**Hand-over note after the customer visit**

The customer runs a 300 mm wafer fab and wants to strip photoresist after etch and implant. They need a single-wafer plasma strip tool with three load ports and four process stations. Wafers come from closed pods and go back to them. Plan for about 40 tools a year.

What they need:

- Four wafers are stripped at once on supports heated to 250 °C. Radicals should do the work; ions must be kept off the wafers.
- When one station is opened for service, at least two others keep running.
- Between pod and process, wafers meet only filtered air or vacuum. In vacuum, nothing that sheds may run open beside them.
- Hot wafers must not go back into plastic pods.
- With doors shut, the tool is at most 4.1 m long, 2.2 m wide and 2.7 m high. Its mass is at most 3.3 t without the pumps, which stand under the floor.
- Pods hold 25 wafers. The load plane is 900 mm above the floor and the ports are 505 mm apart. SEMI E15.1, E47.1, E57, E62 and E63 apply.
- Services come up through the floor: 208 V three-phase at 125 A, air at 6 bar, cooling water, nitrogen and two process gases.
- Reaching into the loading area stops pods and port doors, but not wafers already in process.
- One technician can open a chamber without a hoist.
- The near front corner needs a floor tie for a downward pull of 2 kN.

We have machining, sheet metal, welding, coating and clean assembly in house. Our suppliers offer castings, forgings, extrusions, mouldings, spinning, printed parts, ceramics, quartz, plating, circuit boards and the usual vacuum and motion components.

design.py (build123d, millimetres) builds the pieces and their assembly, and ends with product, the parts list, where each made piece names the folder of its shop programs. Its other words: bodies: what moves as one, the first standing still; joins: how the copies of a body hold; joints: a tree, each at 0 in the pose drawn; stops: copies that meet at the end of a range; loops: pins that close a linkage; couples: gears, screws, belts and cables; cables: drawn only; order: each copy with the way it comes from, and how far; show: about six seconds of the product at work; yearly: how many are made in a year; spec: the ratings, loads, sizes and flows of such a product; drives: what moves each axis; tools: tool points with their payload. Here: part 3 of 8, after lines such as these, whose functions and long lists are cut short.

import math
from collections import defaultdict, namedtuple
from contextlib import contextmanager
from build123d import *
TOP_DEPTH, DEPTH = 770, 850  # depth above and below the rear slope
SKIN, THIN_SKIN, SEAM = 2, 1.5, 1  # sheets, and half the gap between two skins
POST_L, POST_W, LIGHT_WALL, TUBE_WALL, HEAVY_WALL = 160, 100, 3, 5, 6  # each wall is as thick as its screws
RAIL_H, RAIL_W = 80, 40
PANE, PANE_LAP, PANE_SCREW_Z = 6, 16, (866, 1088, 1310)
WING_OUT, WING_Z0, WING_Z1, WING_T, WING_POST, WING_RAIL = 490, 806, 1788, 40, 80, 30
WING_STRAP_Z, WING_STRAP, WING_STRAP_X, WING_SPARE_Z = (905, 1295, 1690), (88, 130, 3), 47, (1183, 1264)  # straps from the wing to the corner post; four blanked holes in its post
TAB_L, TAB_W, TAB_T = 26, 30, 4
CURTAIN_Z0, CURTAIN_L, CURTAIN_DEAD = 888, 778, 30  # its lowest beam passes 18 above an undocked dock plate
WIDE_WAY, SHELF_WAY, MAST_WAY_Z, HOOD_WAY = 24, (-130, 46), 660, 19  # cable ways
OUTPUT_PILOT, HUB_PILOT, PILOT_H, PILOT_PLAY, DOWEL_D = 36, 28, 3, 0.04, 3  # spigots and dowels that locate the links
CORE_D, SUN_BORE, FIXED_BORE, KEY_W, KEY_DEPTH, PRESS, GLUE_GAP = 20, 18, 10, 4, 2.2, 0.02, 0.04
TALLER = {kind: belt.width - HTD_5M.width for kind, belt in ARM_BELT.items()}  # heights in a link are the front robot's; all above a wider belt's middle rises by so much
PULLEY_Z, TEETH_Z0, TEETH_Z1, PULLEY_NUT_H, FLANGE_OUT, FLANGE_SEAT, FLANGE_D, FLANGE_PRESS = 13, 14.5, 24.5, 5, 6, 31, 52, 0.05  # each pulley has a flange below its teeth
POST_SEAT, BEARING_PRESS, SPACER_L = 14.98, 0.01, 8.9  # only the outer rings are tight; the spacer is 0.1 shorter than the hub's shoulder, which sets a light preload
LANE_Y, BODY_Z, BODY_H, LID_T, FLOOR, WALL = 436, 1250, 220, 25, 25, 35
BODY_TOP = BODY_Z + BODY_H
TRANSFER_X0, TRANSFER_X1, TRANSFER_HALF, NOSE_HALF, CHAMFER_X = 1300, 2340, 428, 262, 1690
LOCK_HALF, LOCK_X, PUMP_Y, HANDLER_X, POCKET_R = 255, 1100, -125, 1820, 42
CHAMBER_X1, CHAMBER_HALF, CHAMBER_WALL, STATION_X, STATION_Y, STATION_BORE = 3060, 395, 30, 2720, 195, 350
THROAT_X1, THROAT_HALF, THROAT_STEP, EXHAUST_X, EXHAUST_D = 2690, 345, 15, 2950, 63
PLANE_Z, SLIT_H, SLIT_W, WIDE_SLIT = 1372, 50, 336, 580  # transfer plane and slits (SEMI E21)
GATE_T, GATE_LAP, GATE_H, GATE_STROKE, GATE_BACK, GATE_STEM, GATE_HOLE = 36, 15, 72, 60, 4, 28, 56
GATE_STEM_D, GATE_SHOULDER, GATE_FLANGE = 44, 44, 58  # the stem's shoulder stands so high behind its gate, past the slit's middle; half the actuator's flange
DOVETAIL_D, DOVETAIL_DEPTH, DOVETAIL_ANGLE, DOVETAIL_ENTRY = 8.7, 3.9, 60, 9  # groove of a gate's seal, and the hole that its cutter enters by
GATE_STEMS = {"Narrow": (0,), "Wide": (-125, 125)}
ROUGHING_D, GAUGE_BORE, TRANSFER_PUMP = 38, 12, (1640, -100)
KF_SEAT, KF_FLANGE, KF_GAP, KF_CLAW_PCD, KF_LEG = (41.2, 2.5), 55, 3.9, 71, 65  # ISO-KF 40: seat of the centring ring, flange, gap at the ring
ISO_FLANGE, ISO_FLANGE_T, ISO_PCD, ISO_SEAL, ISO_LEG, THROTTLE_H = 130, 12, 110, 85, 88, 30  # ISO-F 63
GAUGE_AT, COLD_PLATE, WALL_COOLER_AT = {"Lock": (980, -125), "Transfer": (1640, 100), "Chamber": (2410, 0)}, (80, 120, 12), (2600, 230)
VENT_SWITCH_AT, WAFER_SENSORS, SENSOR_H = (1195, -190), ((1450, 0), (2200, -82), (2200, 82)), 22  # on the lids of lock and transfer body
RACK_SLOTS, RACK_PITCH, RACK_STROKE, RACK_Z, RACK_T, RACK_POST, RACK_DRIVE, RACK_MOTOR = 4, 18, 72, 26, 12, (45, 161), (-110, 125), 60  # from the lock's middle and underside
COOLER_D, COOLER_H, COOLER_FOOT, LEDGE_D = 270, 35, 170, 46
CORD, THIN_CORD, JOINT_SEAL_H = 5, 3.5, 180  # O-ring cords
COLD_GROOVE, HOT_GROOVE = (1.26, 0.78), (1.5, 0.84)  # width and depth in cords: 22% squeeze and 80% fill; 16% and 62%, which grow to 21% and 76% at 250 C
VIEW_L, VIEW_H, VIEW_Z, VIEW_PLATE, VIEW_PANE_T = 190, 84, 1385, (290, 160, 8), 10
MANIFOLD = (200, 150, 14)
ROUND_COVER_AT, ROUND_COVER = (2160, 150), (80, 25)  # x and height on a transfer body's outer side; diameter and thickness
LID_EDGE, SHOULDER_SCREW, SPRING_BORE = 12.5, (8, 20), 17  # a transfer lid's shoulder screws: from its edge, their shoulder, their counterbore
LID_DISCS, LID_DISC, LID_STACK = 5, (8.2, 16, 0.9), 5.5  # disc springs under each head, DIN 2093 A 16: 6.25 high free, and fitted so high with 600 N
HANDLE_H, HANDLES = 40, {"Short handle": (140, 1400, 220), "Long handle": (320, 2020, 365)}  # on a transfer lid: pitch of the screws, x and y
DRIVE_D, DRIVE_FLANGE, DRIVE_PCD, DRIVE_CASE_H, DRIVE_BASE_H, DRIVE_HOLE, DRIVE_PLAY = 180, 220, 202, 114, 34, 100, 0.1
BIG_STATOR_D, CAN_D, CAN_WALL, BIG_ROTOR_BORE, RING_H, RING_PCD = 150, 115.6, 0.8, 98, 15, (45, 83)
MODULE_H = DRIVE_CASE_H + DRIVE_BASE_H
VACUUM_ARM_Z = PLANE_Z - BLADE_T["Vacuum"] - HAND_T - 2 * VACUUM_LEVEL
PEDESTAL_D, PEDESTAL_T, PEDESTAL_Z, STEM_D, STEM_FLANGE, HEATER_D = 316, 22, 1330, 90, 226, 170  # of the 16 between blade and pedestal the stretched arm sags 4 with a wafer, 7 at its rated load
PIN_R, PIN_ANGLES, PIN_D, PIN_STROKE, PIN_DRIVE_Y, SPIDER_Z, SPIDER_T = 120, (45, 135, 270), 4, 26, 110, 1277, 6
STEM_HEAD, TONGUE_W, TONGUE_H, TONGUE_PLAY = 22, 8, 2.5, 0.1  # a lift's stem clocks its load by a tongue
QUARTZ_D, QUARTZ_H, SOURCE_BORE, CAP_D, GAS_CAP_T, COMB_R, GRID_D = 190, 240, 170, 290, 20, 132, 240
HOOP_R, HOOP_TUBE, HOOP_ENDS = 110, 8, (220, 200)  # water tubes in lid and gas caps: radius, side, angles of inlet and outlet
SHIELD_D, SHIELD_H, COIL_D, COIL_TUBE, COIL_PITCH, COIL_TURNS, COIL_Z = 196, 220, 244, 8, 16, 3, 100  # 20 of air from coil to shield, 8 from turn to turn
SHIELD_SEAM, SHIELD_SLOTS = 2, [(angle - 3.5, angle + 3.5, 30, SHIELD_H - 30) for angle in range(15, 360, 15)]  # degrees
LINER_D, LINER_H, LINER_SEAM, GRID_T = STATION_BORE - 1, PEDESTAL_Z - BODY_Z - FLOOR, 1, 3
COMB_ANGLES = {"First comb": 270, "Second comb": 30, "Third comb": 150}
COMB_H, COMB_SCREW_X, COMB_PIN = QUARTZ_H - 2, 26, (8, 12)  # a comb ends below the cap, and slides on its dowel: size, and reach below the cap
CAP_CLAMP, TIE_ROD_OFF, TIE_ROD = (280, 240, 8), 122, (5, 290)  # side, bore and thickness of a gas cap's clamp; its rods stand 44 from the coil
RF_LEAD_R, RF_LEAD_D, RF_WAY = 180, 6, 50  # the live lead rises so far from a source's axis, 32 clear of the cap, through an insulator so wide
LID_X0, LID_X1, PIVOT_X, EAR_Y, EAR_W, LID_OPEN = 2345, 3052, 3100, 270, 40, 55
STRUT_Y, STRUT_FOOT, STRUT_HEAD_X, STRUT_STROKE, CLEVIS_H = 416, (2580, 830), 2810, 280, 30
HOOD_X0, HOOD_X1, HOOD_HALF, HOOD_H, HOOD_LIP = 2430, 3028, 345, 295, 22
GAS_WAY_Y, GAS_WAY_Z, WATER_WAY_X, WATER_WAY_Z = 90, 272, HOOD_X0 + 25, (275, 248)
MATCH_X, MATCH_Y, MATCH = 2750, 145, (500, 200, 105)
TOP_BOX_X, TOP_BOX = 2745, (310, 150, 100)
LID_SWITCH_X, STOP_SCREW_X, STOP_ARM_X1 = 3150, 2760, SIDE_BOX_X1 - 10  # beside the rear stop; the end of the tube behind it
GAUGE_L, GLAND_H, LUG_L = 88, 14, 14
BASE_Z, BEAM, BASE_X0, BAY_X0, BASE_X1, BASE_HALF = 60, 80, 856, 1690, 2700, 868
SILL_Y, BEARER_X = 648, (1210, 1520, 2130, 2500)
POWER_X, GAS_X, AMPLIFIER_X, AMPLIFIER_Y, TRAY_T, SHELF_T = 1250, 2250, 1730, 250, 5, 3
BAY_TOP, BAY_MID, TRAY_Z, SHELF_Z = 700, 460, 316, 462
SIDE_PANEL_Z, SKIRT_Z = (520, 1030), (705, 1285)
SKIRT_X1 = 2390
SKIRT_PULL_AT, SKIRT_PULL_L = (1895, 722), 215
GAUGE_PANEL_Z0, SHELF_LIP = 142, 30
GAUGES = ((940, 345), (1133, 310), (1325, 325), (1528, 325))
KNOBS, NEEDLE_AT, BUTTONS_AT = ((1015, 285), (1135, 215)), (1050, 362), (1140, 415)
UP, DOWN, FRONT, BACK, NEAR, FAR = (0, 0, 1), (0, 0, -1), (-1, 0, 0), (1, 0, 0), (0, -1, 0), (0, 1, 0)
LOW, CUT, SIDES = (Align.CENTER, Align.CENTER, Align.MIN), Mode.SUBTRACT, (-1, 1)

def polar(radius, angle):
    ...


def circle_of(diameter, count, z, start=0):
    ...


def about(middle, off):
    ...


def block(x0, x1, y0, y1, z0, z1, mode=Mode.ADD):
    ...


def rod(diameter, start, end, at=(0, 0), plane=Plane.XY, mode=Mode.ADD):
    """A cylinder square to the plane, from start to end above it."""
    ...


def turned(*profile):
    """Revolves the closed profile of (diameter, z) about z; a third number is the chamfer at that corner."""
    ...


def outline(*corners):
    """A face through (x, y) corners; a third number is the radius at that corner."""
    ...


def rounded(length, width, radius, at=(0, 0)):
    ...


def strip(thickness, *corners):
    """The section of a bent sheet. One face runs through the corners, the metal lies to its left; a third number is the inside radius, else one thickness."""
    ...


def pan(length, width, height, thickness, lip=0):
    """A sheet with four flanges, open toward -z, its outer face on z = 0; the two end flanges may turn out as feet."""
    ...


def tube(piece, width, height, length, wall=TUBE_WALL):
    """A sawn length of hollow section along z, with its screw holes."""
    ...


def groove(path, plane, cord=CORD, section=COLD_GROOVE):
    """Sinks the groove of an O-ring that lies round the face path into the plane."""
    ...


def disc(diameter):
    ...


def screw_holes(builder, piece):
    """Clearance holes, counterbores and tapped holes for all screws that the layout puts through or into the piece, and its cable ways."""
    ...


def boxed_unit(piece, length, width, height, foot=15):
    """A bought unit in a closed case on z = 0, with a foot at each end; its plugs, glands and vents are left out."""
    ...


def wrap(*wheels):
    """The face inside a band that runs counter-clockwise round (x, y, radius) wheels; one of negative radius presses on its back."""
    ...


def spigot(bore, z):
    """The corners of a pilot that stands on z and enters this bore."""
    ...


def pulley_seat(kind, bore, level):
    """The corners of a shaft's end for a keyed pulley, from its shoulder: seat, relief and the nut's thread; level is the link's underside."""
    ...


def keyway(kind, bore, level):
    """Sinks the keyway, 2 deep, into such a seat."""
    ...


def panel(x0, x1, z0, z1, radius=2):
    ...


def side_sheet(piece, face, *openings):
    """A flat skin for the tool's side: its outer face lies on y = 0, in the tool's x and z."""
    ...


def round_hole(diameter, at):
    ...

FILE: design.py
# ---------------------------------------------------------------- Guard wings

WING_H, WING_SPAN = WING_Z1 - WING_Z0, WING_OUT - WING_POST - WING_T


def make_wing_post():
    return tube("Wing post", WING_POST, WING_T, WING_H, LIGHT_WALL)


def make_far_wing_post():
    return tube("Far wing post", WING_POST, WING_T, WING_H, LIGHT_WALL)


def make_wing_strap():
    length, high, thick = WING_STRAP
    with BuildPart() as strap:
        extrude(Plane.XZ * panel(-20, length - 20, -high / 2, high / 2, 3), amount=thick / 2, both=True)
        screw_holes(strap, "Wing strap")
    return strap.part


def make_wing_root():
    return tube("Wing root", WING_T, WING_T, WING_H, LIGHT_WALL)


def make_wing_rail():
    return tube("Wing rail", WING_RAIL, WING_RAIL, WING_SPAN, LIGHT_WALL)


def make_tube_plug(width, height, wall):
    """Closes a hollow section that ends at z = 0."""
    with BuildPart() as plug:
        extrude(rounded(width, height, 1.5 * wall), amount=2)
        extrude(rounded(width - 2 * wall, height - 2 * wall, 0.5 * wall), amount=-12)
    return plug.part


def make_pane_tab():
    with BuildPart() as tab:
        extrude(Plane.XZ * outline((0, -TAB_W / 2), (TAB_L, -TAB_W / 2, 3), (TAB_L, TAB_W / 2, 3), (0, TAB_W / 2)), amount=TAB_T / 2, both=True)
        screw_holes(tab, "Pane tab")
    return tab.part


def make_wing_pane():
    with BuildPart() as glass:
        extrude(Plane.XZ * rounded(WING_SPAN - 8, WING_H - 2 * WING_RAIL - 8, 4), amount=PANE / 2, both=True)
        screw_holes(glass, "Wing pane")
    return glass.part


def make_light_curtain():
    with BuildPart() as bar:
        extrude(Plane.XZ * rounded(22, CURTAIN_L, 6, (0, CURTAIN_L / 2)), amount=-14)
        block(-5, 5, 13.5, 14, CURTAIN_DEAD, CURTAIN_L - CURTAIN_DEAD, CUT)  # window of its beams
        screw_holes(bar, "Light curtain")
    return bar.part


# ---------------------------------------------------------------- Vacuum lane: bodies, in the tool's x, with z = 0 at their undersides

SLIT_Z = PLANE_Z - BODY_Z
CHAMFER_ANGLE = math.degrees(math.atan2(TRANSFER_HALF - NOSE_HALF, CHAMFER_X - TRANSFER_X0))
SEAL_LAND = 10  # from a cavity's wall to its lid's O-ring
LOCK_GATE_X, FRONT_GATE_X, REAR_GATE_X = DEPTH + WALL, TRANSFER_X0 + WALL, TRANSFER_X1 - WALL  # the faces that the gates seal
STEM_WAY = GATE_STEM + GATE_BACK / 2  # from such a face to where a stem passes the floor


def grown(face, by):
    return Face(face.outer_wire().offset_2d(by))


def both_sides(*half):
    """A face that is symmetric about y = 0, from its corners at +y."""
    return outline(*half, *[(c[0], -c[1], *c[2:]) for c in half[::-1]])


def slit(width, x0, x1):
    extrude(Plane.YZ.offset(x0) * rounded(width, SLIT_H, 12, (0, SLIT_Z)), amount=x1 - x0, mode=CUT)


def joint_path(width):
    """The O-ring between two bodies; it encloses the slit and the screws."""
    return rounded(width + 50, JOINT_SEAL_H, 25)


def station_holes(x, y):
    """In a body's floor: the pedestal's leads and the pin lift's stem."""
    rod(24, 0, FLOOR, (x, y), mode=CUT)
    rod(24, 0, FLOOR, (x, y + PIN_DRIVE_Y), mode=CUT)


def gate_holes(kind, x):
    """In a body's floor, for the stems and their bellows."""
    for y in GATE_STEMS[kind]:
        rod(GATE_HOLE, 0, FLOOR, (x, y), mode=CUT)


def roughing_port(at):
    """An ISO-KF 40 port in a body's floor, with the seat of its centring ring."""
    rod(ROUGHING_D, 0, FLOOR, at, mode=CUT)
    rod(KF_SEAT[0], 0, KF_SEAT[1], at, mode=CUT)


def lock_plan():
    return panel(DEPTH, TRANSFER_X0, -LOCK_HALF, LOCK_HALF, 6)


def lock_cavity():
    return panel(DEPTH + WALL, TRANSFER_X0 - WALL, 30 - LOCK_HALF, LOCK_HALF - 30, POCKET_R)


def make_lock_body():
    with BuildPart() as body:
        extrude(lock_plan(), amount=BODY_H)
        extrude(Plane.XY.offset(FLOOR) * lock_cavity(), amount=BODY_H, mode=CUT)
        groove(grown(lock_cavity(), SEAL_LAND - 3), Plane.XY.offset(BODY_H))
        slit(SLIT_W, DEPTH, TRANSFER_X0)
        rod(24, 0, FLOOR, (LOCK_X + RACK_DRIVE[0], RACK_DRIVE[1]), mode=CUT)
        gate_holes("Narrow", LOCK_GATE_X + STEM_WAY)
        roughing_port((LOCK_X, PUMP_Y))
        rod(GAUGE_BORE, 0, FLOOR, GAUGE_AT["Lock"], mode=CUT)
        screw_holes(body, "Lock body")
    return body.part


def make_lock_lid():
    with BuildPart() as lid:
        extrude(panel(DEPTH + 2, TRANSFER_X0 - 2, -LOCK_HALF, LOCK_HALF, 6), amount=LID_T)
        screw_holes(lid, "Lock lid")
    return lid.part


def transfer_plan():
    return both_sides((TRANSFER_X0, NOSE_HALF), (CHAMFER_X, TRANSFER_HALF), (TRANSFER_X1, TRANSFER_HALF, 6))


def transfer_cavity():
    shift = WALL * math.tan(math.radians(CHAMFER_ANGLE / 2))
    nose = NOSE_HALF - WALL * math.tan(math.radians(45 - CHAMFER_ANGLE / 2))
    return both_sides((FRONT_GATE_X, nose, POCKET_R), (CHAMFER_X + shift, TRANSFER_HALF - WALL, 100), (REAR_GATE_X, TRANSFER_HALF - WALL, POCKET_R))


def viewport(side):
    """The plane of a chamfer's face, with its origin in the middle of the viewport."""
    x, y = polar(1, 90 + CHAMFER_ANGLE)
    return Plane(((TRANSFER_X0 + CHAMFER_X) / 2, side * (NOSE_HALF + TRANSFER_HALF) / 2, VIEW_Z - BODY_Z), (-side * y, x, 0), (x, side * y, 0))


def view_path():
    return rounded(VIEW_L + 20, VIEW_H + 20, 40)

def make_transfer_body():
    with BuildPart() as body:
        extrude(transfer_plan(), amount=BODY_H)
        extrude(Plane.XY.offset(FLOOR) * transfer_cavity(), amount=BODY_H, mode=CUT)
        groove(grown(transfer_cavity(), SEAL_LAND), Plane.XY.offset(BODY_H))
        slit(SLIT_W, TRANSFER_X0, FRONT_GATE_X + 1)
        slit(WIDE_SLIT, REAR_GATE_X - 1, TRANSFER_X1)
        groove(joint_path(SLIT_W), Plane((TRANSFER_X0, 0, BODY_H / 2), NEAR, FRONT))
        groove(joint_path(WIDE_SLIT), Plane((TRANSFER_X1, 0, BODY_H / 2), FAR, BACK))
        for side in SIDES:
            extrude(viewport(side) * rounded(VIEW_L, VIEW_H, 30), amount=-WALL - 1, mode=CUT)
            groove(view_path(), viewport(side))
        rod(DRIVE_HOLE, 0, FLOOR, (HANDLER_X, 0), mode=CUT)
        gate_holes("Narrow", FRONT_GATE_X + STEM_WAY)
        gate_holes("Wide", REAR_GATE_X - STEM_WAY)
        roughing_port(TRANSFER_PUMP)
        rod(GAUGE_BORE, 0, FLOOR, GAUGE_AT["Transfer"], mode=CUT)
        screw_holes(body, "Transfer body")
    return body.part


RIM_Y = TRANSFER_HALF - LID_EDGE
RIM_SCREWS = [(x, flank * y) for flank in SIDES for x, y in ((TRANSFER_X0 + LID_EDGE, 120), (0.4 * TRANSFER_X0 + 0.6 * CHAMFER_X, 0.4 * NOSE_HALF + 0.6 * TRANSFER_HALF - LID_EDGE - 1),
                                                             (CHAMFER_X + 100, RIM_Y), (TRANSFER_X1 - 200, RIM_Y), (TRANSFER_X1 - LID_EDGE, 200))]


def make_transfer_lid():
    """Under vacuum it sags 1.7 and its rim lifts by up to 0.2. The springs under its screws' heads follow that, and their force rises from 600 to 750 N."""
    with BuildPart() as lid:
        extrude(transfer_plan(), amount=LID_T)
        with Locations(*[(*at, LID_T) for at in RIM_SCREWS]):
            CounterBoreHole(SHOULDER_SCREW[0] / 2 + 0.5, SPRING_BORE / 2, LID_T - SHOULDER_SCREW[1] + LID_STACK)
        screw_holes(lid, "Transfer lid")
    return lid.part


SHOULDER_THREAD = {"male": True, "d": 6, "pitch": 1, "from": [0, 0, -2.6], "to": [0, 0, -11]}


def make_shoulder_screw():  # ISO 7379; its shoulder's end lies on z = 0
    d, length = SHOULDER_SCREW
    with BuildPart() as screw:
        turned((0, -11), (6, -11, 0.6), (6, -2.6), (4.6, -2.6), (4.6, 0), (d, 0), (d, length), (13, length), (13, length + 5.5, 0.5), (0, length + 5.5))
        with BuildSketch(Plane.XY.offset(length + 5.5)):
            RegularPolygon(2, 6, major_radius=False)
        extrude(amount=-3.3, mode=CUT)
    return screw.part


def make_disc_stack():
    """Disc springs face to face, as they are fitted."""
    (bore, outside, thick), each = LID_DISC, LID_STACK / LID_DISCS
    with BuildPart() as stack:
        for k in range(LID_DISCS):
            inner, outer = [k * each + (each - thick) * raised for raised in (k % 2 == 0, k % 2 == 1)]
            face = [(bore, inner), (bore + 0.8, inner), (outside - 0.8, outer), (outside, outer)]
            turned(*face, *[(d, z + thick) for d, z in face[::-1]])
    return stack.part


def make_handle(piece):
    """A bridge handle, screwed on from the front."""
    inner, outer = about(HANDLES[piece][0] / 2, 11)
    with BuildPart() as handle:
        extrude(Plane.XZ * outline((-outer, 0), (-inner, 0), (-inner, HANDLE_H - 12, 8), (inner, HANDLE_H - 12, 8), (inner, 0), (outer, 0), (outer, HANDLE_H, 20), (-outer, HANDLE_H, 20)), amount=11, both=True)
        screw_holes(handle, piece)
    return handle.part


def make_round_cover():
    """Keeps the seat of a lifting trunnion clean."""
    d, thick = ROUND_COVER
    with BuildPart() as cover:
        turned((0, 0), (d, 0, 0.5), (d, thick, 2), (0, thick))
        screw_holes(cover, "Round cover")
    return cover.part


def make_viewport_pane():
    with BuildPart() as glass:
        extrude(rounded(*VIEW_PLATE[:2], 6), amount=VIEW_PANE_T)
        screw_holes(glass, "Viewport pane")
    return glass.part


def make_viewport_frame():
    with BuildPart() as frame:
        with BuildSketch():
            RectangleRounded(*VIEW_PLATE[:2], 6)
            RectangleRounded(VIEW_L, VIEW_H, 30, mode=CUT)
        extrude(amount=VIEW_PLATE[2])
        screw_holes(frame, "Viewport frame")
    return frame.part


def make_service_flange():
    """A blank plate on a body's side, where a lifting arm or a gauge bolts on."""
    with BuildPart() as flange:
        extrude(rounded(*MANIFOLD[:2], 8), amount=MANIFOLD[2])
        screw_holes(flange, "Service flange")
    return flange.part


def chamber_seal_path():
    return panel(TRANSFER_X1 + CHAMBER_WALL - SEAL_LAND, EXHAUST_X + 65, SEAL_LAND + 3 - CHAMBER_HALF, CHAMBER_HALF - SEAL_LAND - 3, 50)


def make_chamber_body():
    with BuildPart() as body:
        extrude(panel(TRANSFER_X1, CHAMBER_X1, -CHAMBER_HALF, CHAMBER_HALF, 6), amount=BODY_H)
        with BuildSketch(Plane.XY.offset(FLOOR + THROAT_STEP)):  # the throat from the slit, and the pumping channel behind the dividing wall
            add(panel(TRANSFER_X1 + CHAMBER_WALL, THROAT_X1, -THROAT_HALF, THROAT_HALF, POCKET_R))
            add(panel(EXHAUST_X - 130, EXHAUST_X + 50, -160, 160, POCKET_R))
        extrude(amount=BODY_H, mode=CUT)
        for side in SIDES:
            rod(STATION_BORE, FLOOR, BODY_H, (STATION_X, side * STATION_Y), mode=CUT)
            station_holes(STATION_X, side * STATION_Y)
        groove(chamber_seal_path(), Plane.XY.offset(BODY_H))
        slit(WIDE_SLIT, TRANSFER_X1, TRANSFER_X1 + CHAMBER_WALL + 1)
        rod(EXHAUST_D, 0, BODY_H, (EXHAUST_X, 0), mode=CUT)  # ISO-F 63
        groove(disc(ISO_SEAL), Plane((EXHAUST_X, 0, 0), BACK, DOWN))
        rod(GAUGE_BORE, 0, FLOOR + THROAT_STEP, GAUGE_AT["Chamber"], mode=CUT)
        screw_holes(body, "Chamber body")
    return body.part


# ---------------------------------------------------------------- Slit valves, pin lifts and lock racks


def gate_path(width):
    return rounded(width + 12, SLIT_H + 9, 16)


def gate(piece, width):
    """Its sealing face lies on x = 0 and looks toward -x; z = 0 is the slit's middle. The dovetail's mouth is 4.2 wide, and keeps the 5 cord in."""
    face, neck = Plane((0, 0, 0), NEAR, FRONT), DOVETAIL_D / 2 - DOVETAIL_DEPTH / math.tan(math.radians(DOVETAIL_ANGLE))
    line = (face * gate_path(width)).outer_wire()
    across = Plane(line @ 0, x_dir=(line % 0).cross(Vector(BACK)), z_dir=line % 0)
    with BuildPart() as plate:
        extrude(Plane.XY.offset(-GATE_H / 2) * both_sides((0, width / 2 + GATE_LAP), (GATE_T - 12, width / 2 + GATE_LAP), (GATE_T, width / 2 - 60)), amount=GATE_H)
        deep = DOVETAIL_DEPTH * across.y_dir.X
        sweep(across * outline((-neck, 0), (neck, 0), (DOVETAIL_D / 2, deep), (-DOVETAIL_D / 2, deep)), line, mode=CUT)
        rod(DOVETAIL_ENTRY, -DOVETAIL_DEPTH, 0, (gate_path(width).bounding_box().max.X, 0), face, CUT)
        screw_holes(plate, piece)
    return plate.part


def make_narrow_gate():
    return gate("Narrow gate", SLIT_W)


def make_wide_gate():
    return gate("Wide gate", WIDE_SLIT)


GATE_FOOT_Z = SLIT_Z - GATE_H / 2


def make_gate_cylinder():
    """Bolts under a body's floor. Its piston raises the gate 4 clear of the wall; only then a wedge in the piston pushes the stem square onto the seat.

    At 6 bar the piston gives 1.87 kN; the wedge, of 1 in 4 and with 60 % left after friction, makes 4.5 kN of that.
    Seal and atmosphere push a narrow gate off its seat with 4 kN, against the stem's shoulder: the screws and the friction under them carry none of it.
    The stem then sees 71 MPa; stem, shoulder and gate give 0.16, 0.06 and 0.08 of the seal's 1.1 squeeze."""
    with BuildPart() as case:
        block(-GATE_FLANGE, GATE_FLANGE, -GATE_FLANGE, GATE_FLANGE, -12, 0)
        block(-37, 41, -39, 39, -160, -12)
        block(-30.05, 34.05, -32.05, 32.05, -90 - GATE_STROKE, -20, CUT)
        rod(GATE_HOLE - 4, -20, 0, (GATE_BACK / 2, 0), mode=CUT)
        screw_holes(case, "Gate cylinder")
    return case.part


def make_gate_piston():
    way = GATE_STEM_D / 2 + 0.5
    with BuildPart() as piston:
        block(-30, 34, -32, 32, -90, -20)
        block(-24, 24 + GATE_BACK, -24.05, 24.05, -84.05, -25.95, CUT)
        block(-way, way + GATE_BACK, -way, way, -26, -20, CUT)
    return piston.part


def make_gate_stem():
    """The gate stands on its step, with its back against the shoulder."""
    with BuildPart() as stem:
        block(-24, 24, -24, 24, -84, -26)
        rod(GATE_STEM_D, -26, GATE_FOOT_Z + GATE_SHOULDER)
        block(-GATE_STEM, GATE_T - GATE_STEM, -GATE_STEM, GATE_STEM, GATE_FOOT_Z, GATE_FOOT_Z + GATE_SHOULDER, CUT)
        screw_holes(stem, "Gate stem")
    return stem.part


def lift_case(piece, diameter, stroke, more=0):
    """A lift under a body's floor; more is the length of its motor."""
    with BuildPart() as case:
        block(-28, 28, -28, 28, -10, 0)
        rod(diameter + 28, -70 - stroke - more, -10)
        rod(diameter + 0.1, -50, 0, mode=CUT)
        rod(diameter + 8.1, -58 - stroke, -50, mode=CUT)
        screw_holes(case, piece)
    return case.part


def lift_stem(piece, diameter, stroke, top):
    """Its own guide, which isn't drawn, keeps it from turning."""
    with BuildPart() as stem:
        turned((0, -58 - stroke), (diameter + 8, -58 - stroke), (diameter + 8, -50 - stroke), (diameter, -50 - stroke), (diameter, top - 8), (STEM_HEAD, top - 8), (STEM_HEAD, top + TONGUE_H - 0.2), (0, top + TONGUE_H - 0.2))
        for side in SIDES:
            block(-STEM_HEAD, STEM_HEAD, *about(side * ((TONGUE_W - TONGUE_PLAY) / 2 + 5), 5), top, top + TONGUE_H, CUT)
        screw_holes(stem, piece)
    return stem.part


def tongue_slot(at):
    """In the underside of what such a stem carries."""
    with BuildSketch() as slot:
        with Locations(at):
            SlotCenterToCenter(STEM_HEAD, TONGUE_W)
    extrude(slot.sketch, amount=TONGUE_H, mode=CUT)


PIN_THREAD = {"male": True, "d": PIN_D, "pitch": 0.7, "from": [0, 0, 0], "to": [0, 0, -5]}
SPIDER_THREADS = [PIN_THREAD | {"male": False, "from": [*polar(PIN_R, a), SPIDER_T], "to": [*polar(PIN_R, a), 0]} for a in PIN_ANGLES]


def make_pin_spider():
    with BuildPart() as spider:
        with BuildSketch():
            Circle(PIN_R + 8)
            Circle(PIN_DRIVE_Y - 12, mode=CUT)
            with Locations(*[polar(PIN_R, a) for a in PIN_ANGLES]):
                Circle(PIN_D / 2, mode=CUT)
        extrude(amount=SPIDER_T)
        tongue_slot((0, PIN_DRIVE_Y))
        screw_holes(spider, "Pin spider")
    return spider.part


def make_lift_pin():
    """Screws into the spider up to its collar, and ends 1 below the pedestal's top."""
    top = PEDESTAL_Z + PEDESTAL_T - SPIDER_Z - SPIDER_T - 1
    with BuildPart() as pin:
        turned((0, -5), (PIN_D, -5, 0.4), (PIN_D, top, 1), (0, top))
        with BuildSketch():
            RegularPolygon(3.5, 6, major_radius=False)
        extrude(amount=3)
    return pin.part


def make_rack_ring():
    """Carries the four posts of a lock's rack, round the cooling plate."""
    (x, y), rim = RACK_POST, (0, 0, COOLER_D / 2 + 23)
    with BuildPart() as ring:
        extrude(wrap(rim, (x, y, 12), (-x, y, 12), (*RACK_DRIVE, 20), rim, (-x, -y, 12), (x, -y, 12)), amount=RACK_T)
        rod(COOLER_D + 6, 0, RACK_T, mode=CUT)
        tongue_slot(RACK_DRIVE)
        screw_holes(ring, "Rack ring")
    return ring.part


def make_rack_post():
    """Each collar is a ledge that reaches 6 under a wafer's edge; the rack's lift hands a wafer to a blade, or sets the lowest on the cooling plate."""
    ledges = [corner for k in range(1, RACK_SLOTS + 1) for corner in ((14, k * RACK_PITCH - 3), (LEDGE_D, k * RACK_PITCH - 3), (LEDGE_D, k * RACK_PITCH), (14, k * RACK_PITCH))]
    with BuildPart() as pin:
        turned((0, 0), (14, 0, 0.3), *ledges[:-1], (0, RACK_SLOTS * RACK_PITCH))
        screw_holes(pin, "Rack post")
    return pin.part


def make_cooling_plate():
    """Leads a hot wafer's heat into the lock's cooled floor."""
    with BuildPart() as plate:
        turned((0, 0), (COOLER_FOOT, 0, 0.5), (COOLER_FOOT, COOLER_H - 15), (COOLER_D, COOLER_H - 15, 0.5), (COOLER_D, COOLER_H, 0.5), (0, COOLER_H))
        screw_holes(plate, "Cooling plate")
    return plate.part


def make_pedestal():
    with BuildPart() as pedestal:
        rod(PEDESTAL_D, 0, PEDESTAL_T)
        rod(HEATER_D + 1, 0, 4, mode=CUT)
        with Locations(*[polar(PIN_R, a) for a in PIN_ANGLES]):
            Hole(PIN_D / 2 + 1.5)  # the holes move 0.6 outward at 250 C
        screw_holes(pedestal, "Pedestal")
    return pedestal.part


def make_heater_stem():
    """Of stainless steel, it loses 0.4 of the heater's 1.5 kW at 250 C."""
    high = PEDESTAL_Z - BODY_Z - FLOOR
    with BuildPart() as stem:
        turned((24, 0, 1), (STEM_D, 0, 0.5), (STEM_D, high - 12), (STEM_FLANGE, high - 12, 0.5), (STEM_FLANGE, high), (24, high, 1))
        groove(disc(73.5), Plane((0, 0, 0), BACK, DOWN), THIN_CORD)
        groove(disc(183.5), Plane.XY.offset(high), THIN_CORD, HOT_GROOVE)
        screw_holes(stem, "Heater stem")
    return stem.part


def make_liner():
    """Rolled with an open seam; it lines a station's bore below the wafer."""
    with BuildPart() as liner:
        with BuildSketch():
            Circle(LINER_D / 2)
            Circle(LINER_D / 2 - THIN_SKIN, mode=CUT)
            add(outline((0, 0), polar(LINER_D, -LINER_SEAM / 2), polar(LINER_D, LINER_SEAM / 2)), mode=CUT)
        extrude(amount=LINER_H)
    return liner.part


# ---------------------------------------------------------------- Direct drive of a vacuum robot: two like modules, z = 0 at a module's top

DRIVE_WEB, STATOR_Z, STATOR_H, DRIVE_HUB_END = 14, -98, 70, -112
RING_D, RING_SPOTS, RIM_H, LEAD_Z = 95, (8, 22.5), 4, -106  # RU66: eight screws in each ring


def make_drive_case():
    """Its rim centres the roller bearing inside it, and itself in the bore above."""
    seat = BIG_STATOR_D + 0.1
    with BuildPart() as case:
        turned((62, 0, 0.5), (RING_D + PRESS, 0), (RING_D + PRESS, RIM_H, 0.5), (DRIVE_HOLE - DRIVE_PLAY, RIM_H, 0.5), (DRIVE_HOLE - DRIVE_PLAY, 0), (DRIVE_FLANGE, 0, 0.5), (DRIVE_FLANGE, -10, 0.5), (DRIVE_D, -10), (DRIVE_D, -DRIVE_CASE_H, 0.5), (seat, -DRIVE_CASE_H, 1), (seat, STATOR_Z + STATOR_H),
               (BIG_STATOR_D - 5, STATOR_Z + STATOR_H), (BIG_STATOR_D - 5, -DRIVE_WEB - 4), (CAN_D + 0.1, -DRIVE_WEB - 4, 0.5), (CAN_D + 0.1, -DRIVE_WEB + 2), (62, -DRIVE_WEB + 2))
        groove(disc(123.5), Plane.XY, THIN_CORD)
        rod(6, BIG_STATOR_D / 2 - 2, DRIVE_D / 2, (0, LEAD_Z), Plane.YZ, CUT)  # the stator's lead
        screw_holes(case, "Drive case")
    return case.part


def make_drive_base():
    top, foot = -DRIVE_CASE_H, -MODULE_H
    with BuildPart() as base:
        turned((DRIVE_HOLE, foot, 1), (DRIVE_FLANGE, foot, 0.5), (DRIVE_FLANGE, top, 0.5), *spigot(BIG_STATOR_D + 0.1, top), (CAN_D + 0.1, top + PILOT_H, 0.5), (CAN_D + 0.1, top - 4), (66, top - 4), (66, top - 8), (DRIVE_HOLE, top - 8))
        rod(4, top - 8, top - 4, (44, 0), mode=CUT)  # the encoder's lead, and the seat of its feedthrough
        rod(8, DRIVE_HOLE / 2 - 1, DRIVE_FLANGE / 2, (0, top - 17), Plane.YZ, CUT)
        screw_holes(base, "Drive base")
    return base.part


def make_drive_cap():
    with BuildPart() as cap:
        turned((0, -10), (DRIVE_FLANGE, -10, 0.5), (DRIVE_FLANGE, 0, 0.5), (0, 0))
        groove(disc(123.5), Plane.XY, THIN_CORD)
        screw_holes(cap, "Drive cap")
    return cap.part


def make_vacuum_can():
    """The thin wall between the stator, in air, and the rotor, in vacuum; both ends are bonded in with vacuum epoxy."""
    with BuildPart() as can:
        turned((CAN_D - 2 * CAN_WALL, -DRIVE_CASE_H - 4), (CAN_D, -DRIVE_CASE_H - 4), (CAN_D, -DRIVE_WEB + 2), (CAN_D - 2 * CAN_WALL, -DRIVE_WEB + 2))
    return can.part


def make_torque_stator():
    with BuildPart() as stator:
        turned((119, -8), (143, -8, 2), (143, 0), (BIG_STATOR_D, 0), (BIG_STATOR_D, STATOR_H), (143, STATOR_H), (143, STATOR_H + 8, 2), (119, STATOR_H + 8), (119, STATOR_H),
               (116, STATOR_H), (116, 0), (119, 0))
    return stator.part


def make_rotor_hub():
    seat = BIG_ROTOR_BORE - 0.05
    with BuildPart() as hub_:
        turned((34.97, 3, 0.5), (34.97, 0), (58, 0), (58, -20), (104, -20), (104, STATOR_Z + STATOR_H), (seat, STATOR_Z + STATOR_H), (seat, STATOR_Z, 0.5), (59.95, STATOR_Z),
               (59.95, DRIVE_HUB_END, 0.5), (55, DRIVE_HUB_END), (55, -14), (28, -14), (28, 3))
        screw_holes(hub_, "Rotor hub")
    return hub_.part


def make_vacuum_encoder_reader():
    with BuildPart() as reader:
        block(38.3, 50, -13, 13, 0, 16)
        screw_holes(reader, "Vacuum encoder reader")
    return reader.part


def make_roller_outer_ring():
    with BuildPart() as ring:
        turned((64.1, 0), (RING_D, 0, 0.5), (RING_D, RING_H, 0.5), (64.1, RING_H), (64.1, 10.55), (70.1, 10.55), (70.1, 4.45), (64.1, 4.45))
        screw_holes(ring, "Roller outer ring")
    return ring.part


def ring_spots(pcd, z):
    return circle_of(pcd, RING_SPOTS[0], z, RING_SPOTS[1])


RING_THREADS = [{"male": False, "d": 4, "pitch": 0.7, "from": [x, y, 0], "to": [x, y, z]} for x, y, z in ring_spots(RING_PCD[0], RING_H)]


def make_roller_inner_ring():
    with BuildPart() as ring:
        turned((35, 0, 0.5), (60, 0), (60, 0.5), (64, 0.5), (64, 4.5), (70, 4.5), (70, 10.5), (64, 10.5), (64, RING_H), (35, RING_H, 0.5))
        with PolarLocations(RING_PCD[0] / 2, *RING_SPOTS):
            Hole(2)
    return ring.part


OUTER_SHAFT_H = VACUUM_ARM_Z - BODY_Z - RING_H


def make_outer_shaft():
    with BuildPart() as shaft:
        turned((28, -3), (34.97, -3, 0.5), (34.97, 0), (60, 0, 0.5), (60, OUTER_SHAFT_H, 0.5), *spigot(OUTPUT_PILOT, OUTER_SHAFT_H), (32 - BEARING_PRESS, OUTER_SHAFT_H + PILOT_H, 0.3),
               (32 - BEARING_PRESS, OUTER_SHAFT_H - 7), (28, OUTER_SHAFT_H - 7))
        screw_holes(shaft, "Outer shaft")
    return shaft.part


INNER_SHAFT_H = MODULE_H + OUTER_SHAFT_H


def make_inner_shaft():
    arm = INNER_SHAFT_H
    with BuildPart() as shaft:
        turned((0, -3), (34.97, -3, 0.5), (34.97, 0), (56, 0, 0.5), (56, 7, 0.5), (23, 7), (23, arm - 7), (20.01, arm - 7), (20.01, arm + PULLEY_Z), *pulley_seat("Vacuum", SUN_BORE, arm),
               (0, arm + TEETH_Z1 + TALLER["Vacuum"] + PULLEY_NUT_H))
        keyway("Vacuum", SUN_BORE, arm)
        screw_holes(shaft, "Inner shaft")
    return shaft.part


# ---------------------------------------------------------------- Chamber lid and plasma sources; z = 0 is the lid's top


def hoop_groove(plane):
    """The bed of a cooling hoop."""
    with BuildSketch(plane) as ring:
        Circle(HOOP_R + HOOP_TUBE / 2 + 0.05)
        Circle(HOOP_R - HOOP_TUBE / 2 - 0.05, mode=CUT)
    extrude(ring.sketch, amount=-HOOP_TUBE, mode=CUT)


HOOP_SWEEP = (HOOP_ENDS[1] - HOOP_ENDS[0]) % 360


def make_cooling_hoop():
    """Square copper tube, bedded in thermal epoxy: it takes 1.5 kW at 11 K. The elbows on its ends are left out."""
    with BuildPart() as hoop:
        with BuildSketch(Plane.XZ):
            with Locations((HOOP_R, -HOOP_TUBE / 2)):
                RectangleRounded(HOOP_TUBE, HOOP_TUBE, 1.5)
                RectangleRounded(HOOP_TUBE - 2, HOOP_TUBE - 2, 0.5, mode=CUT)
        revolve(axis=Axis.Z, revolution_arc=HOOP_SWEEP)
    return hoop.part


def make_chamber_lid():
    ear0, ear1 = about(EAR_Y, EAR_W / 2)
    with BuildPart() as lid:
        extrude(both_sides((LID_X0, CHAMBER_HALF, 6), (LID_X1, CHAMBER_HALF, 6), (LID_X1, ear1, 6), (PIVOT_X + 14, ear1, 3), (PIVOT_X + 14, ear0, 3), (LID_X1, ear0, 6)), amount=-LID_T)
        for side in SIDES:
            station = Plane((STATION_X, side * STATION_Y, 0))
            rod(SOURCE_BORE, -LID_T, 0, plane=station, mode=CUT)
            groove(disc(QUARTZ_D - 8), station, THIN_CORD)
            hoop_groove(station)
            rod(12.05, *sorted((-side * ear0, -side * ear1)), (PIVOT_X, -LID_T / 2), Plane.XZ, CUT)
        screw_holes(lid, "Chamber lid")
    return lid.part


def make_lid_hinge():
    """Bolts to the chamber's back; the origin lies on the lid's axis."""
    with BuildPart() as hinge:
        extrude(Plane.XZ * outline((CHAMBER_X1 - PIVOT_X, -75), (20, -75, 4), (20, 20, 16), (CHAMBER_X1 - PIVOT_X + 20, 20, 16), (CHAMBER_X1 - PIVOT_X, -10)), amount=15, both=True)
        rod(12, -15, 15, plane=Plane.XZ, mode=CUT)
        screw_holes(hinge, "Lid hinge")
    return hinge.part


def make_clevis():
    """Holds an eye of a lid strut; the origin lies in the eye, the foot toward +y."""
    with BuildPart() as clevis:
        extrude(outline((-34, -14.5, 3), (22, -14.5, 2), (22, -6.5), (-23, -6.5, 4.5), (-23, 6.5, 4.5), (22, 6.5), (22, 65, 3), (-34, 65, 3)), amount=CLEVIS_H / 2, both=True)
        rod(10, -65, 15, plane=Plane.XZ, mode=CUT)
        screw_holes(clevis, "Clevis")
    return clevis.part


STRUT_HEAD = (STRUT_HEAD_X, BODY_TOP + LID_T + CLEVIS_H / 2)
STRUT_L = math.dist(STRUT_FOOT, STRUT_HEAD)
STRUT_LEAN = math.degrees(math.atan2(STRUT_HEAD[0] - STRUT_FOOT[0], STRUT_HEAD[1] - STRUT_FOOT[1]))


def make_strut_tube():
    with BuildPart() as case:
        rod(24, -6, 6, plane=Plane.XZ)
        block(-8, 8, -6, 6, 0, 32)
        turned((0, 32), (36, 32, 2), (36, 500, 2), (20.1, 500), (20.1, 490), (28.1, 490), (28.1, 190), (0, 190))
        rod(10.05, -6, 6, plane=Plane.XZ, mode=CUT)
    return case.part


def make_strut_rod():
    with BuildPart() as ram:
        rod(24, -6, 6, (0, STRUT_L), Plane.XZ)
        block(-8, 8, -6, 6, STRUT_L - 32, STRUT_L)
        turned((0, 190), (28, 190), (28, 210), (20, 210), (20, STRUT_L - 32), (0, STRUT_L - 32))
        rod(10.05, -6, 6, (0, STRUT_L), Plane.XZ, CUT)
    return ram.part


def make_grid():
    """Lets radicals through to the wafer and keeps the ions back."""
    with BuildPart() as plate:
        with BuildSketch():
            Circle(GRID_D / 2)
            for ring in range(1, 6):
                with PolarLocations(15 * ring, 6 * ring):
                    Circle(4, mode=CUT)
        extrude(amount=-GRID_T)
        screw_holes(plate, "Grid")
    return plate.part


def make_shield():
    """The earthed, slotted screen between coil and tube, rolled with an open seam."""
    with BuildPart() as shield:
        with BuildSketch():
            Circle(SHIELD_D / 2)
            Circle(SHIELD_D / 2 - THIN_SKIN, mode=CUT)
            add(outline((0, 0), polar(SHIELD_D, -SHIELD_SEAM / 2), polar(SHIELD_D, SHIELD_SEAM / 2)), mode=CUT)
        extrude(amount=SHIELD_H)
        for start, end, low, high in SHIELD_SLOTS:
            extrude(Plane.XY.offset(low) * outline((0, 0), polar(SHIELD_D, start), polar(SHIELD_D, end)), amount=high - low, mode=CUT)
    return shield.part


def make_coil():
    with BuildPart() as coil:
        with BuildLine():
            path = Helix(COIL_PITCH, COIL_PITCH * COIL_TURNS, COIL_D / 2)
        with BuildSketch(Plane(path @ 0, z_dir=path % 0)):
            Circle(COIL_TUBE / 2)
            Circle(COIL_TUBE / 2 - 1, mode=CUT)
        sweep(path=path, is_frenet=True)
    return coil.part


def comb(piece):
    """Holds each turn of the coil in a slot, and carries nothing else. PTFE loses 0.3 W a comb at 12 kV, which warms a tooth by 4 K.."""
    first, (shoulder, foot) = COIL_Z + COIL_PITCH * COMB_ANGLES[piece] / 360, SHOULDER_SCREW
    bore, floor = COMB_PIN[0] + 0.2, QUARTZ_H - COMB_PIN[1] - 4
    with BuildPart() as bar:
        with BuildSketch(Plane.XZ):
            add(outline((-16, 0), (36, 0), (36, foot), (12, foot, 3), (12, COMB_H), (-16, COMB_H)))
            with Locations(*[(COIL_D / 2 - COMB_R - 6, first + COIL_PITCH * turn) for turn in range(COIL_TURNS)]):
                SlotCenterToCenter(12, COIL_TUBE + 0.3, mode=CUT)
        extrude(amount=8, both=True)
        rod(shoulder + 0.2, 0, foot, (COMB_SCREW_X, 0), mode=CUT)  # the screw is tight on its shoulder, and not on the plastic
        rod(bore, floor, COMB_H, mode=CUT)  # with room for the comb to grow when it is warm
        with Locations((0, 0, floor - 0.3 * bore)):
            Cone(0, bore / 2, 0.3 * bore, align=LOW, mode=CUT)
    return bar.part


def make_first_comb():
    return comb("First comb")


def make_second_comb():
    return comb("Second comb")


def make_third_comb():
    return comb("Third comb")


def make_gas_cap():
    """Its spigot centres the quartz tube by the tube's ground seat."""
    with BuildPart() as cap:
        turned((6, -20), (QUARTZ_D - 17, -20, 2), (QUARTZ_D - 17, 0), (CAP_D, 0, 0.5), (CAP_D, GAS_CAP_T, 1), (6, GAS_CAP_T))
        groove(disc(QUARTZ_D - 8), Plane((0, 0, 0), BACK, DOWN), THIN_CORD)
        hoop_groove(Plane.XY.offset(GAS_CAP_T))
        for angle in COMB_ANGLES.values():
            rod(COMB_PIN[0], 0, GAS_CAP_T, polar(COMB_R, angle), mode=CUT)
        screw_holes(cap, "Gas cap")
    return cap.part


def make_cap_clamp():
    """Four rods draw it down on a gas cap, which holds the tube's seals shut until the vacuum does."""
    side, bore, thick = CAP_CLAMP
    with BuildPart() as clamp:
        with BuildSketch():
            RectangleRounded(side, side, 18)
            Circle(bore / 2, mode=CUT)
        extrude(amount=thick)
        screw_holes(clamp, "Cap clamp")
    return clamp.part


def make_rf_feedthrough():
    """Takes the live lead through the hood's roof, whose top is z = 0, into a match."""
    bore, collar = RF_LEAD_D + 0.2, RF_WAY + 8
    with BuildPart() as insulator:
        turned((bore, -27), (RF_WAY, -27, 2), (RF_WAY, -SKIN - 3), (collar, -SKIN - 3), (collar, -SKIN), (RF_WAY, -SKIN), (RF_WAY, 12, 1), (bore, 12))
    return insulator.part


def make_hood_knob():
    with BuildPart() as knob:
        turned((0, 0), (14, 0), (14, 12), (32, 16, 1), (32, 28, 4), (0, 28))
        screw_holes(knob, "Hood knob")
    return knob.part


def louvre_field(plane, columns, rows, pitch, length, depth):
    """Cuts a field of level vent slots about the plane's origin."""
    with BuildSketch(plane) as slots:
        with GridLocations(pitch[0], pitch[1], columns, rows):
            Rectangle(length, pitch[1] / 3)
    extrude(slots.sketch, amount=depth, both=True, mode=CUT)


def make_source_hood():
    with BuildPart() as hood:
        extrude(Plane.XZ * strip(SKIN, (HOOD_X1 + HOOD_LIP, SKIN), (HOOD_X1, SKIN), (HOOD_X1, HOOD_H), (HOOD_X0, HOOD_H), (HOOD_X0, SKIN), (HOOD_X0 - HOOD_LIP, SKIN)),
                amount=HOOD_HALF - SKIN, both=True)
        louvre_field(Plane((HOOD_X0, 0, HOOD_H / 2 + 5), FAR, BACK), 4, 12, (165, 18), 120, SKIN)
        for side in SIDES:  # cooling air and gas
            rod(130, HOOD_H - SKIN, HOOD_H, (MATCH_X, side * MATCH_Y), mode=CUT)
            rod(HOOD_WAY, HOOD_X1 - SKIN, HOOD_X1, (side * GAS_WAY_Y, GAS_WAY_Z), Plane.YZ, CUT)
        screw_holes(hood, "Source hood")
    return hood.part


def make_hood_side():
    with BuildPart() as side:
        extrude(Plane.XZ * outline((HOOD_X0, 1), (HOOD_X1, 1), (HOOD_X1, HOOD_H, 4), (HOOD_X0, HOOD_H, 4)), amount=SKIN / 2, both=True)
        louvre_field(Plane((HOOD_X0 + 110, 0, HOOD_H / 2 + 5), BACK, NEAR), 1, 12, (1, 18), 120, SKIN)
        for z in WATER_WAY_Z:
            rod(HOOD_WAY, -SKIN, SKIN, (WATER_WAY_X, z), Plane.XZ, CUT)
        screw_holes(side, "Hood side")
    return side.part


def make_water_coupling():
    """Two dry-break couplings in one block, with a contact that tells when they are parted; z = 0 lies on the hood's side, and y points up."""
    off = (WATER_WAY_Z[0] - WATER_WAY_Z[1]) / 2
    with BuildPart() as coupling:
        extrude(rounded(44, 56, 6), amount=5)
        for y in about(0, off):
            rod(22, 5, 24, (0, y))
            rod(10, 0, 24, (0, y), mode=CUT)
        screw_holes(coupling, "Water coupling")
    return coupling.part


def make_match():
    with BuildPart() as match:
        add(boxed_unit("Match", *MATCH))
        extrude(Plane.YZ.offset(-MATCH[0] / 2) * rounded(MATCH[1] - 60, MATCH[2] - 35, 4, (0, MATCH[2] / 2)), amount=3, mode=CUT)  # air filter
        rod(120, 0, MATCH[2], (TOP_BOX_X - MATCH_X, 0), mode=CUT)  # air duct
    return match.part


def make_fan_box():
    length, width, high = TOP_BOX
    with BuildPart() as box:
        pan(length, width, high, THIN_SKIN, lip=18)
        for side in SIDES:
            louvre_field(Plane((-50, side * width / 2, -high / 2 - 4), BACK, NEAR), 3, 6, (56, 12), 48, THIN_SKIN)
        louvre_field(Plane((-length / 2, 0, -high / 2 - 4), FAR, BACK), 2, 6, (56, 12), 48, THIN_SKIN)
        screw_holes(box, "Fan box")
    return box.part


def make_fan():
    with BuildPart() as fan:
        with BuildSketch():
            RectangleRounded(120, 120, 6)
            Circle(57, mode=CUT)
            Circle(24)
            with PolarLocations(40, 4):
                Rectangle(40, 6)
        extrude(amount=38)
        screw_holes(fan, "Fan")
    return fan.part

def angle_body(bore, top, leg):
    """The body of an angle valve below its flange, with the outlet toward +y."""
    rod(bore + 20, top - leg - bore - 28, top - 20)
    rod(bore, -leg, 0, (0, top - leg), Plane.XZ)
    rod(bore, top - leg - bore / 2 - 2, top, mode=CUT)
    rod(bore - 3, -leg, 0, (0, top - leg), Plane.XZ, CUT)


def make_roughing_valve():
    """Its ISO-KF 40 flange hangs under a centring ring."""
    with BuildPart() as valve:
        turned((0, -KF_GAP), (KF_FLANGE, -KF_GAP), (KF_FLANGE, -KF_GAP - 3), (45, -KF_GAP - 3 - 5 * math.tan(math.radians(15))), (45, -KF_GAP - 20), (0, -KF_GAP - 20))
        angle_body(ROUGHING_D, -KF_GAP, KF_LEG)
        rod(KF_SEAT[0], -KF_GAP - KF_SEAT[1], -KF_GAP, mode=CUT)
    return valve.part


def make_centring_ring():  # ISO-KF 40, with its O-ring squeezed
    with BuildPart() as ring:
        turned((39, 2), (41, 2), (41, 0), (52, 0), (52, -KF_GAP), (41, -KF_GAP), (41, -KF_GAP - 2), (39, -KF_GAP - 2))
    return ring.part


def make_flange_claw():
    """Its heel stands on the body, and its lip draws the flange's 15 degree back up."""
    rim, back = KF_FLANGE / 2, -KF_GAP - 3
    with BuildPart() as claw:
        section = outline((rim + 0.5, 0), (43, 0), (43, -14), (rim - 4, -14), (rim - 4, back - 4 * math.tan(math.radians(15))), (rim, back), (rim + 0.5, back))
        revolve(Plane.XZ.rotated((0, 0, -12)) * section, Axis.Z, 24)
        screw_holes(claw, "Flange claw")
    return claw.part


def make_chamber_valve():  # ISO-F 63
    with BuildPart() as valve:
        rod(ISO_FLANGE, -ISO_FLANGE_T, 0)
        rod(EXHAUST_D + 13, -20, -ISO_FLANGE_T)
        angle_body(EXHAUST_D, 0, ISO_LEG)
        screw_holes(valve, "Chamber valve")
    return valve.part


def make_wafer_sensor():
    """Looks down through a sight glass in its flange."""
    with BuildPart() as sensor:
        extrude(rounded(60, 30, 4), amount=6)
        extrude(rounded(32, 30, 4), amount=SENSOR_H)
        rod(GAUGE_BORE, 0, 3, mode=CUT)
        screw_holes(sensor, "Wafer sensor")
    return sensor.part


def make_vent_switch():
    """Tells when a lock is back at the room's pressure."""
    with BuildPart() as switch:
        extrude(rounded(110, 44, 4), amount=6)
        extrude(rounded(80, 44, 4), amount=68)
        rod(GAUGE_BORE, 0, 20, mode=CUT)
        screw_holes(switch, "Vent switch")
    return switch.part


def make_vacuum_gauge():
    with BuildPart() as gauge:
        block(-22, 22, -22, 22, -8, 0)
        rod(32, -GAUGE_L, -8)
        rod(GAUGE_BORE, -20, 0, mode=CUT)
        screw_holes(gauge, "Vacuum gauge")
    return gauge.part


def make_cold_plate():
    with BuildPart() as cooler:
        extrude(rounded(*COLD_PLATE[:2], 3), amount=-COLD_PLATE[2])
        screw_holes(cooler, "Cold plate")
    return cooler.part


def make_gas_gland():
    with BuildPart() as gland:
        extrude(rounded(40, 22, 5), amount=6)
        rod(14, 6, GLAND_H)
        rod(4.5, 0, GLAND_H, mode=CUT)
        screw_holes(gland, "Gas gland")
    return gland.part


def make_earth_lug():
    with BuildPart() as lug:
        extrude(rounded(LUG_L + 12, 12, 5, (LUG_L / 2, 0)), amount=2)
        screw_holes(lug, "Earth lug")
    return lug.part


def make_throttle():
    """Lies between two ISO-F 63 flanges; its vane is drawn open and has no joint."""
    with BuildPart() as valve:
        rod(ISO_FLANGE, -THROTTLE_H, 0)
        rod(EXHAUST_D, -THROTTLE_H, 0, mode=CUT)
        block(-40, ISO_FLANGE / 2 + 10, -2, 2, -THROTTLE_H + 2, -2)
        block(ISO_FLANGE / 2 - 5, ISO_FLANGE / 2 + 10, -14, 14, -THROTTLE_H + 2, -2)
        block(ISO_FLANGE / 2 + 10, 150, -35, 35, -75, -2)  # motor and controller
        groove(disc(ISO_SEAL), Plane((0, 0, -THROTTLE_H), BACK, DOWN))
        screw_holes(valve, "Throttle")
    return valve.part


# ---------------------------------------------------------------- Base frame and its covers

SILL_X = (BASE_X0 + BEAM / 2, BAY_X0 + BEAM / 2, BASE_X1 - BEAM / 2)
BAY_Y, BAY_GAP = BASE_HALF - BEAM / 2, BASE_X1 - BAY_X0 - 2 * BEAM
PIVOT_BEAM_Z = STRUT_FOOT[1] - CLEVIS_H / 2 - BEAM


def make_cross_sill():
    return tube("Cross sill", BEAM, BEAM, 2 * BASE_HALF, HEAVY_WALL)


def make_pivot_beam():
    return tube("Pivot beam", BEAM, BEAM, 2 * BASE_HALF, HEAVY_WALL)


STOP_FACE = LANE_Y + CHAMBER_HALF  # the back of the rear stop's plate lies so far out


def make_stop_stay():
    return tube("Stop stay", BEAM, BEAM, STOP_FACE - RAIL_W - SILL_Y - BEAM / 2, HEAVY_WALL)


def make_stop_arm():
    """Backs the rear stop: under a slap of 300 N it gives 0.2 there, at 12 MPa.."""
    return tube("Stop arm", RAIL_W, BEAM, STOP_ARM_X1 - BASE_X1 + BEAM, LIGHT_WALL)


def make_front_sill():
    return tube("Front sill", BEAM, BEAM, SILL_X[1] - SILL_X[0] - BEAM, HEAVY_WALL)


def make_rear_sill():
    return tube("Rear sill", BEAM, BEAM, BAY_GAP, HEAVY_WALL)


def make_column():
    return tube("Column", BEAM, BEAM, BODY_Z - BASE_Z - 3 * BEAM, HEAVY_WALL)


def make_girder():
    return tube("Girder", BEAM, BEAM, BASE_X1 - BASE_X0, HEAVY_WALL)


def make_bearer():
    return tube("Bearer", BEAM, BEAM, 2 * SILL_Y + BEAM, HEAVY_WALL)


def make_bay_post():
    return tube("Bay post", BEAM, BEAM, BAY_TOP - BASE_Z - BEAM)


def make_bay_rail():
    return tube("Bay rail", RAIL_W, RAIL_W, BAY_GAP)


def make_panel_post():
    return tube("Panel post", RAIL_W, RAIL_W, SHELF_Z - 5 - BASE_Z - BEAM)


def make_side_panel():
    return side_sheet("Side panel", panel(BASE_X0, BAY_X0 + BEAM - 10, *SIDE_PANEL_Z))


def make_bay_panel():
    return side_sheet("Bay panel", panel(BAY_X0 + 40, BASE_X1 - 60, BAY_MID + 2, BAY_TOP))


def make_step_panel():
    with BuildPart() as skin:
        extrude(Plane.YZ * rounded(BASE_HALF - SILL_Y - BEAM / 2 - 8, BAY_TOP - SHELF_Z - 2, 2), amount=-SKIN)
        screw_holes(skin, "Step panel")
    return skin.part


def make_grille():
    z0, z1 = BASE_Z + 42, TRAY_Z - 4
    with BuildPart() as grille:
        extrude(Plane.XZ * panel(BAY_X0 + BEAM + 3, BASE_X1 - BEAM - 3, z0, z1), amount=-SKIN)
        louvre_field(Plane(((BAY_X0 + BASE_X1) / 2, 0, (z0 + z1) / 2), BACK, NEAR), 5, 6, (145, 21), 130, SKIN)
        screw_holes(grille, "Grille")
    return grille.part


def make_generator_tray():
    with BuildPart() as tray:
        extrude(rounded(BAY_GAP - 6, 300, 4), amount=SHELF_T)
        screw_holes(tray, "Generator tray")
    return tray.part


def make_generator():
    with BuildPart() as unit:
        block(-205, 205, -160, 160, 0, 96)
        for side in SIDES:
            louvre_field(Plane((60, side * 160, 48), BACK, NEAR), 8, 4, (30, 18), 22, 2)
        screw_holes(unit, "Generator")
    return unit.part


GAUGE_X1 = BAY_X0 - 2


def make_gauge_panel():
    return side_sheet("Gauge panel", panel(BASE_X0 + 20, GAUGE_X1, GAUGE_PANEL_Z0, SHELF_Z - SHELF_LIP - 2), *[round_hole(14, at) for at in (*GAUGES, *KNOBS, NEEDLE_AT, BUTTONS_AT)])


def make_blank_panel():
    return side_sheet("Blank panel", panel(BASE_X0 + 20, GAUGE_X1, GAUGE_PANEL_Z0, SHELF_Z - SHELF_LIP - 2))


def make_shelf():
    """Its lip hangs down at y = 0, and it reaches back toward +y."""
    with BuildPart() as shelf:
        extrude(Plane.YZ * strip(SKIN, (BASE_HALF - SILL_Y - BEAM / 2 - 2, 0), (0, 0), (0, -SHELF_LIP)), amount=(GAUGE_X1 - BASE_X0) / 2, both=True)
        screw_holes(shelf, "Shelf")
    return shelf.part


def skirt(piece, side):
    """The chamfered cover under a transfer body's outer side."""
    out = LANE_Y + TRANSFER_HALF + SKIN
    shift = SKIN * math.tan(math.radians(CHAMFER_ANGLE / 2))
    run, rise = polar(425, CHAMFER_ANGLE)
    corners = [(CHAMFER_X - shift - run, side * (out - rise)), (CHAMFER_X - shift, side * out), (SKIRT_X1, side * out)]
    with BuildPart() as cover:
        extrude(Plane.XY.offset(SKIRT_Z[0]) * strip(SKIN, *corners[::-side]), amount=SKIRT_Z[1] - SKIRT_Z[0])
        screw_holes(cover, piece)
    return cover.part


def make_near_skirt():
    return skirt("Near skirt", -1)


def make_far_skirt():
    return skirt("Far skirt", 1)


def make_skirt_pull():
    with BuildPart() as pull:
        extrude(rounded(SKIRT_PULL_L, 16, 4), amount=12)
        block(25 - SKIRT_PULL_L / 2, SKIRT_PULL_L / 2 - 25, -8, 2, 0, 9, CUT)
        screw_holes(pull, "Skirt pull")
    return pull.part
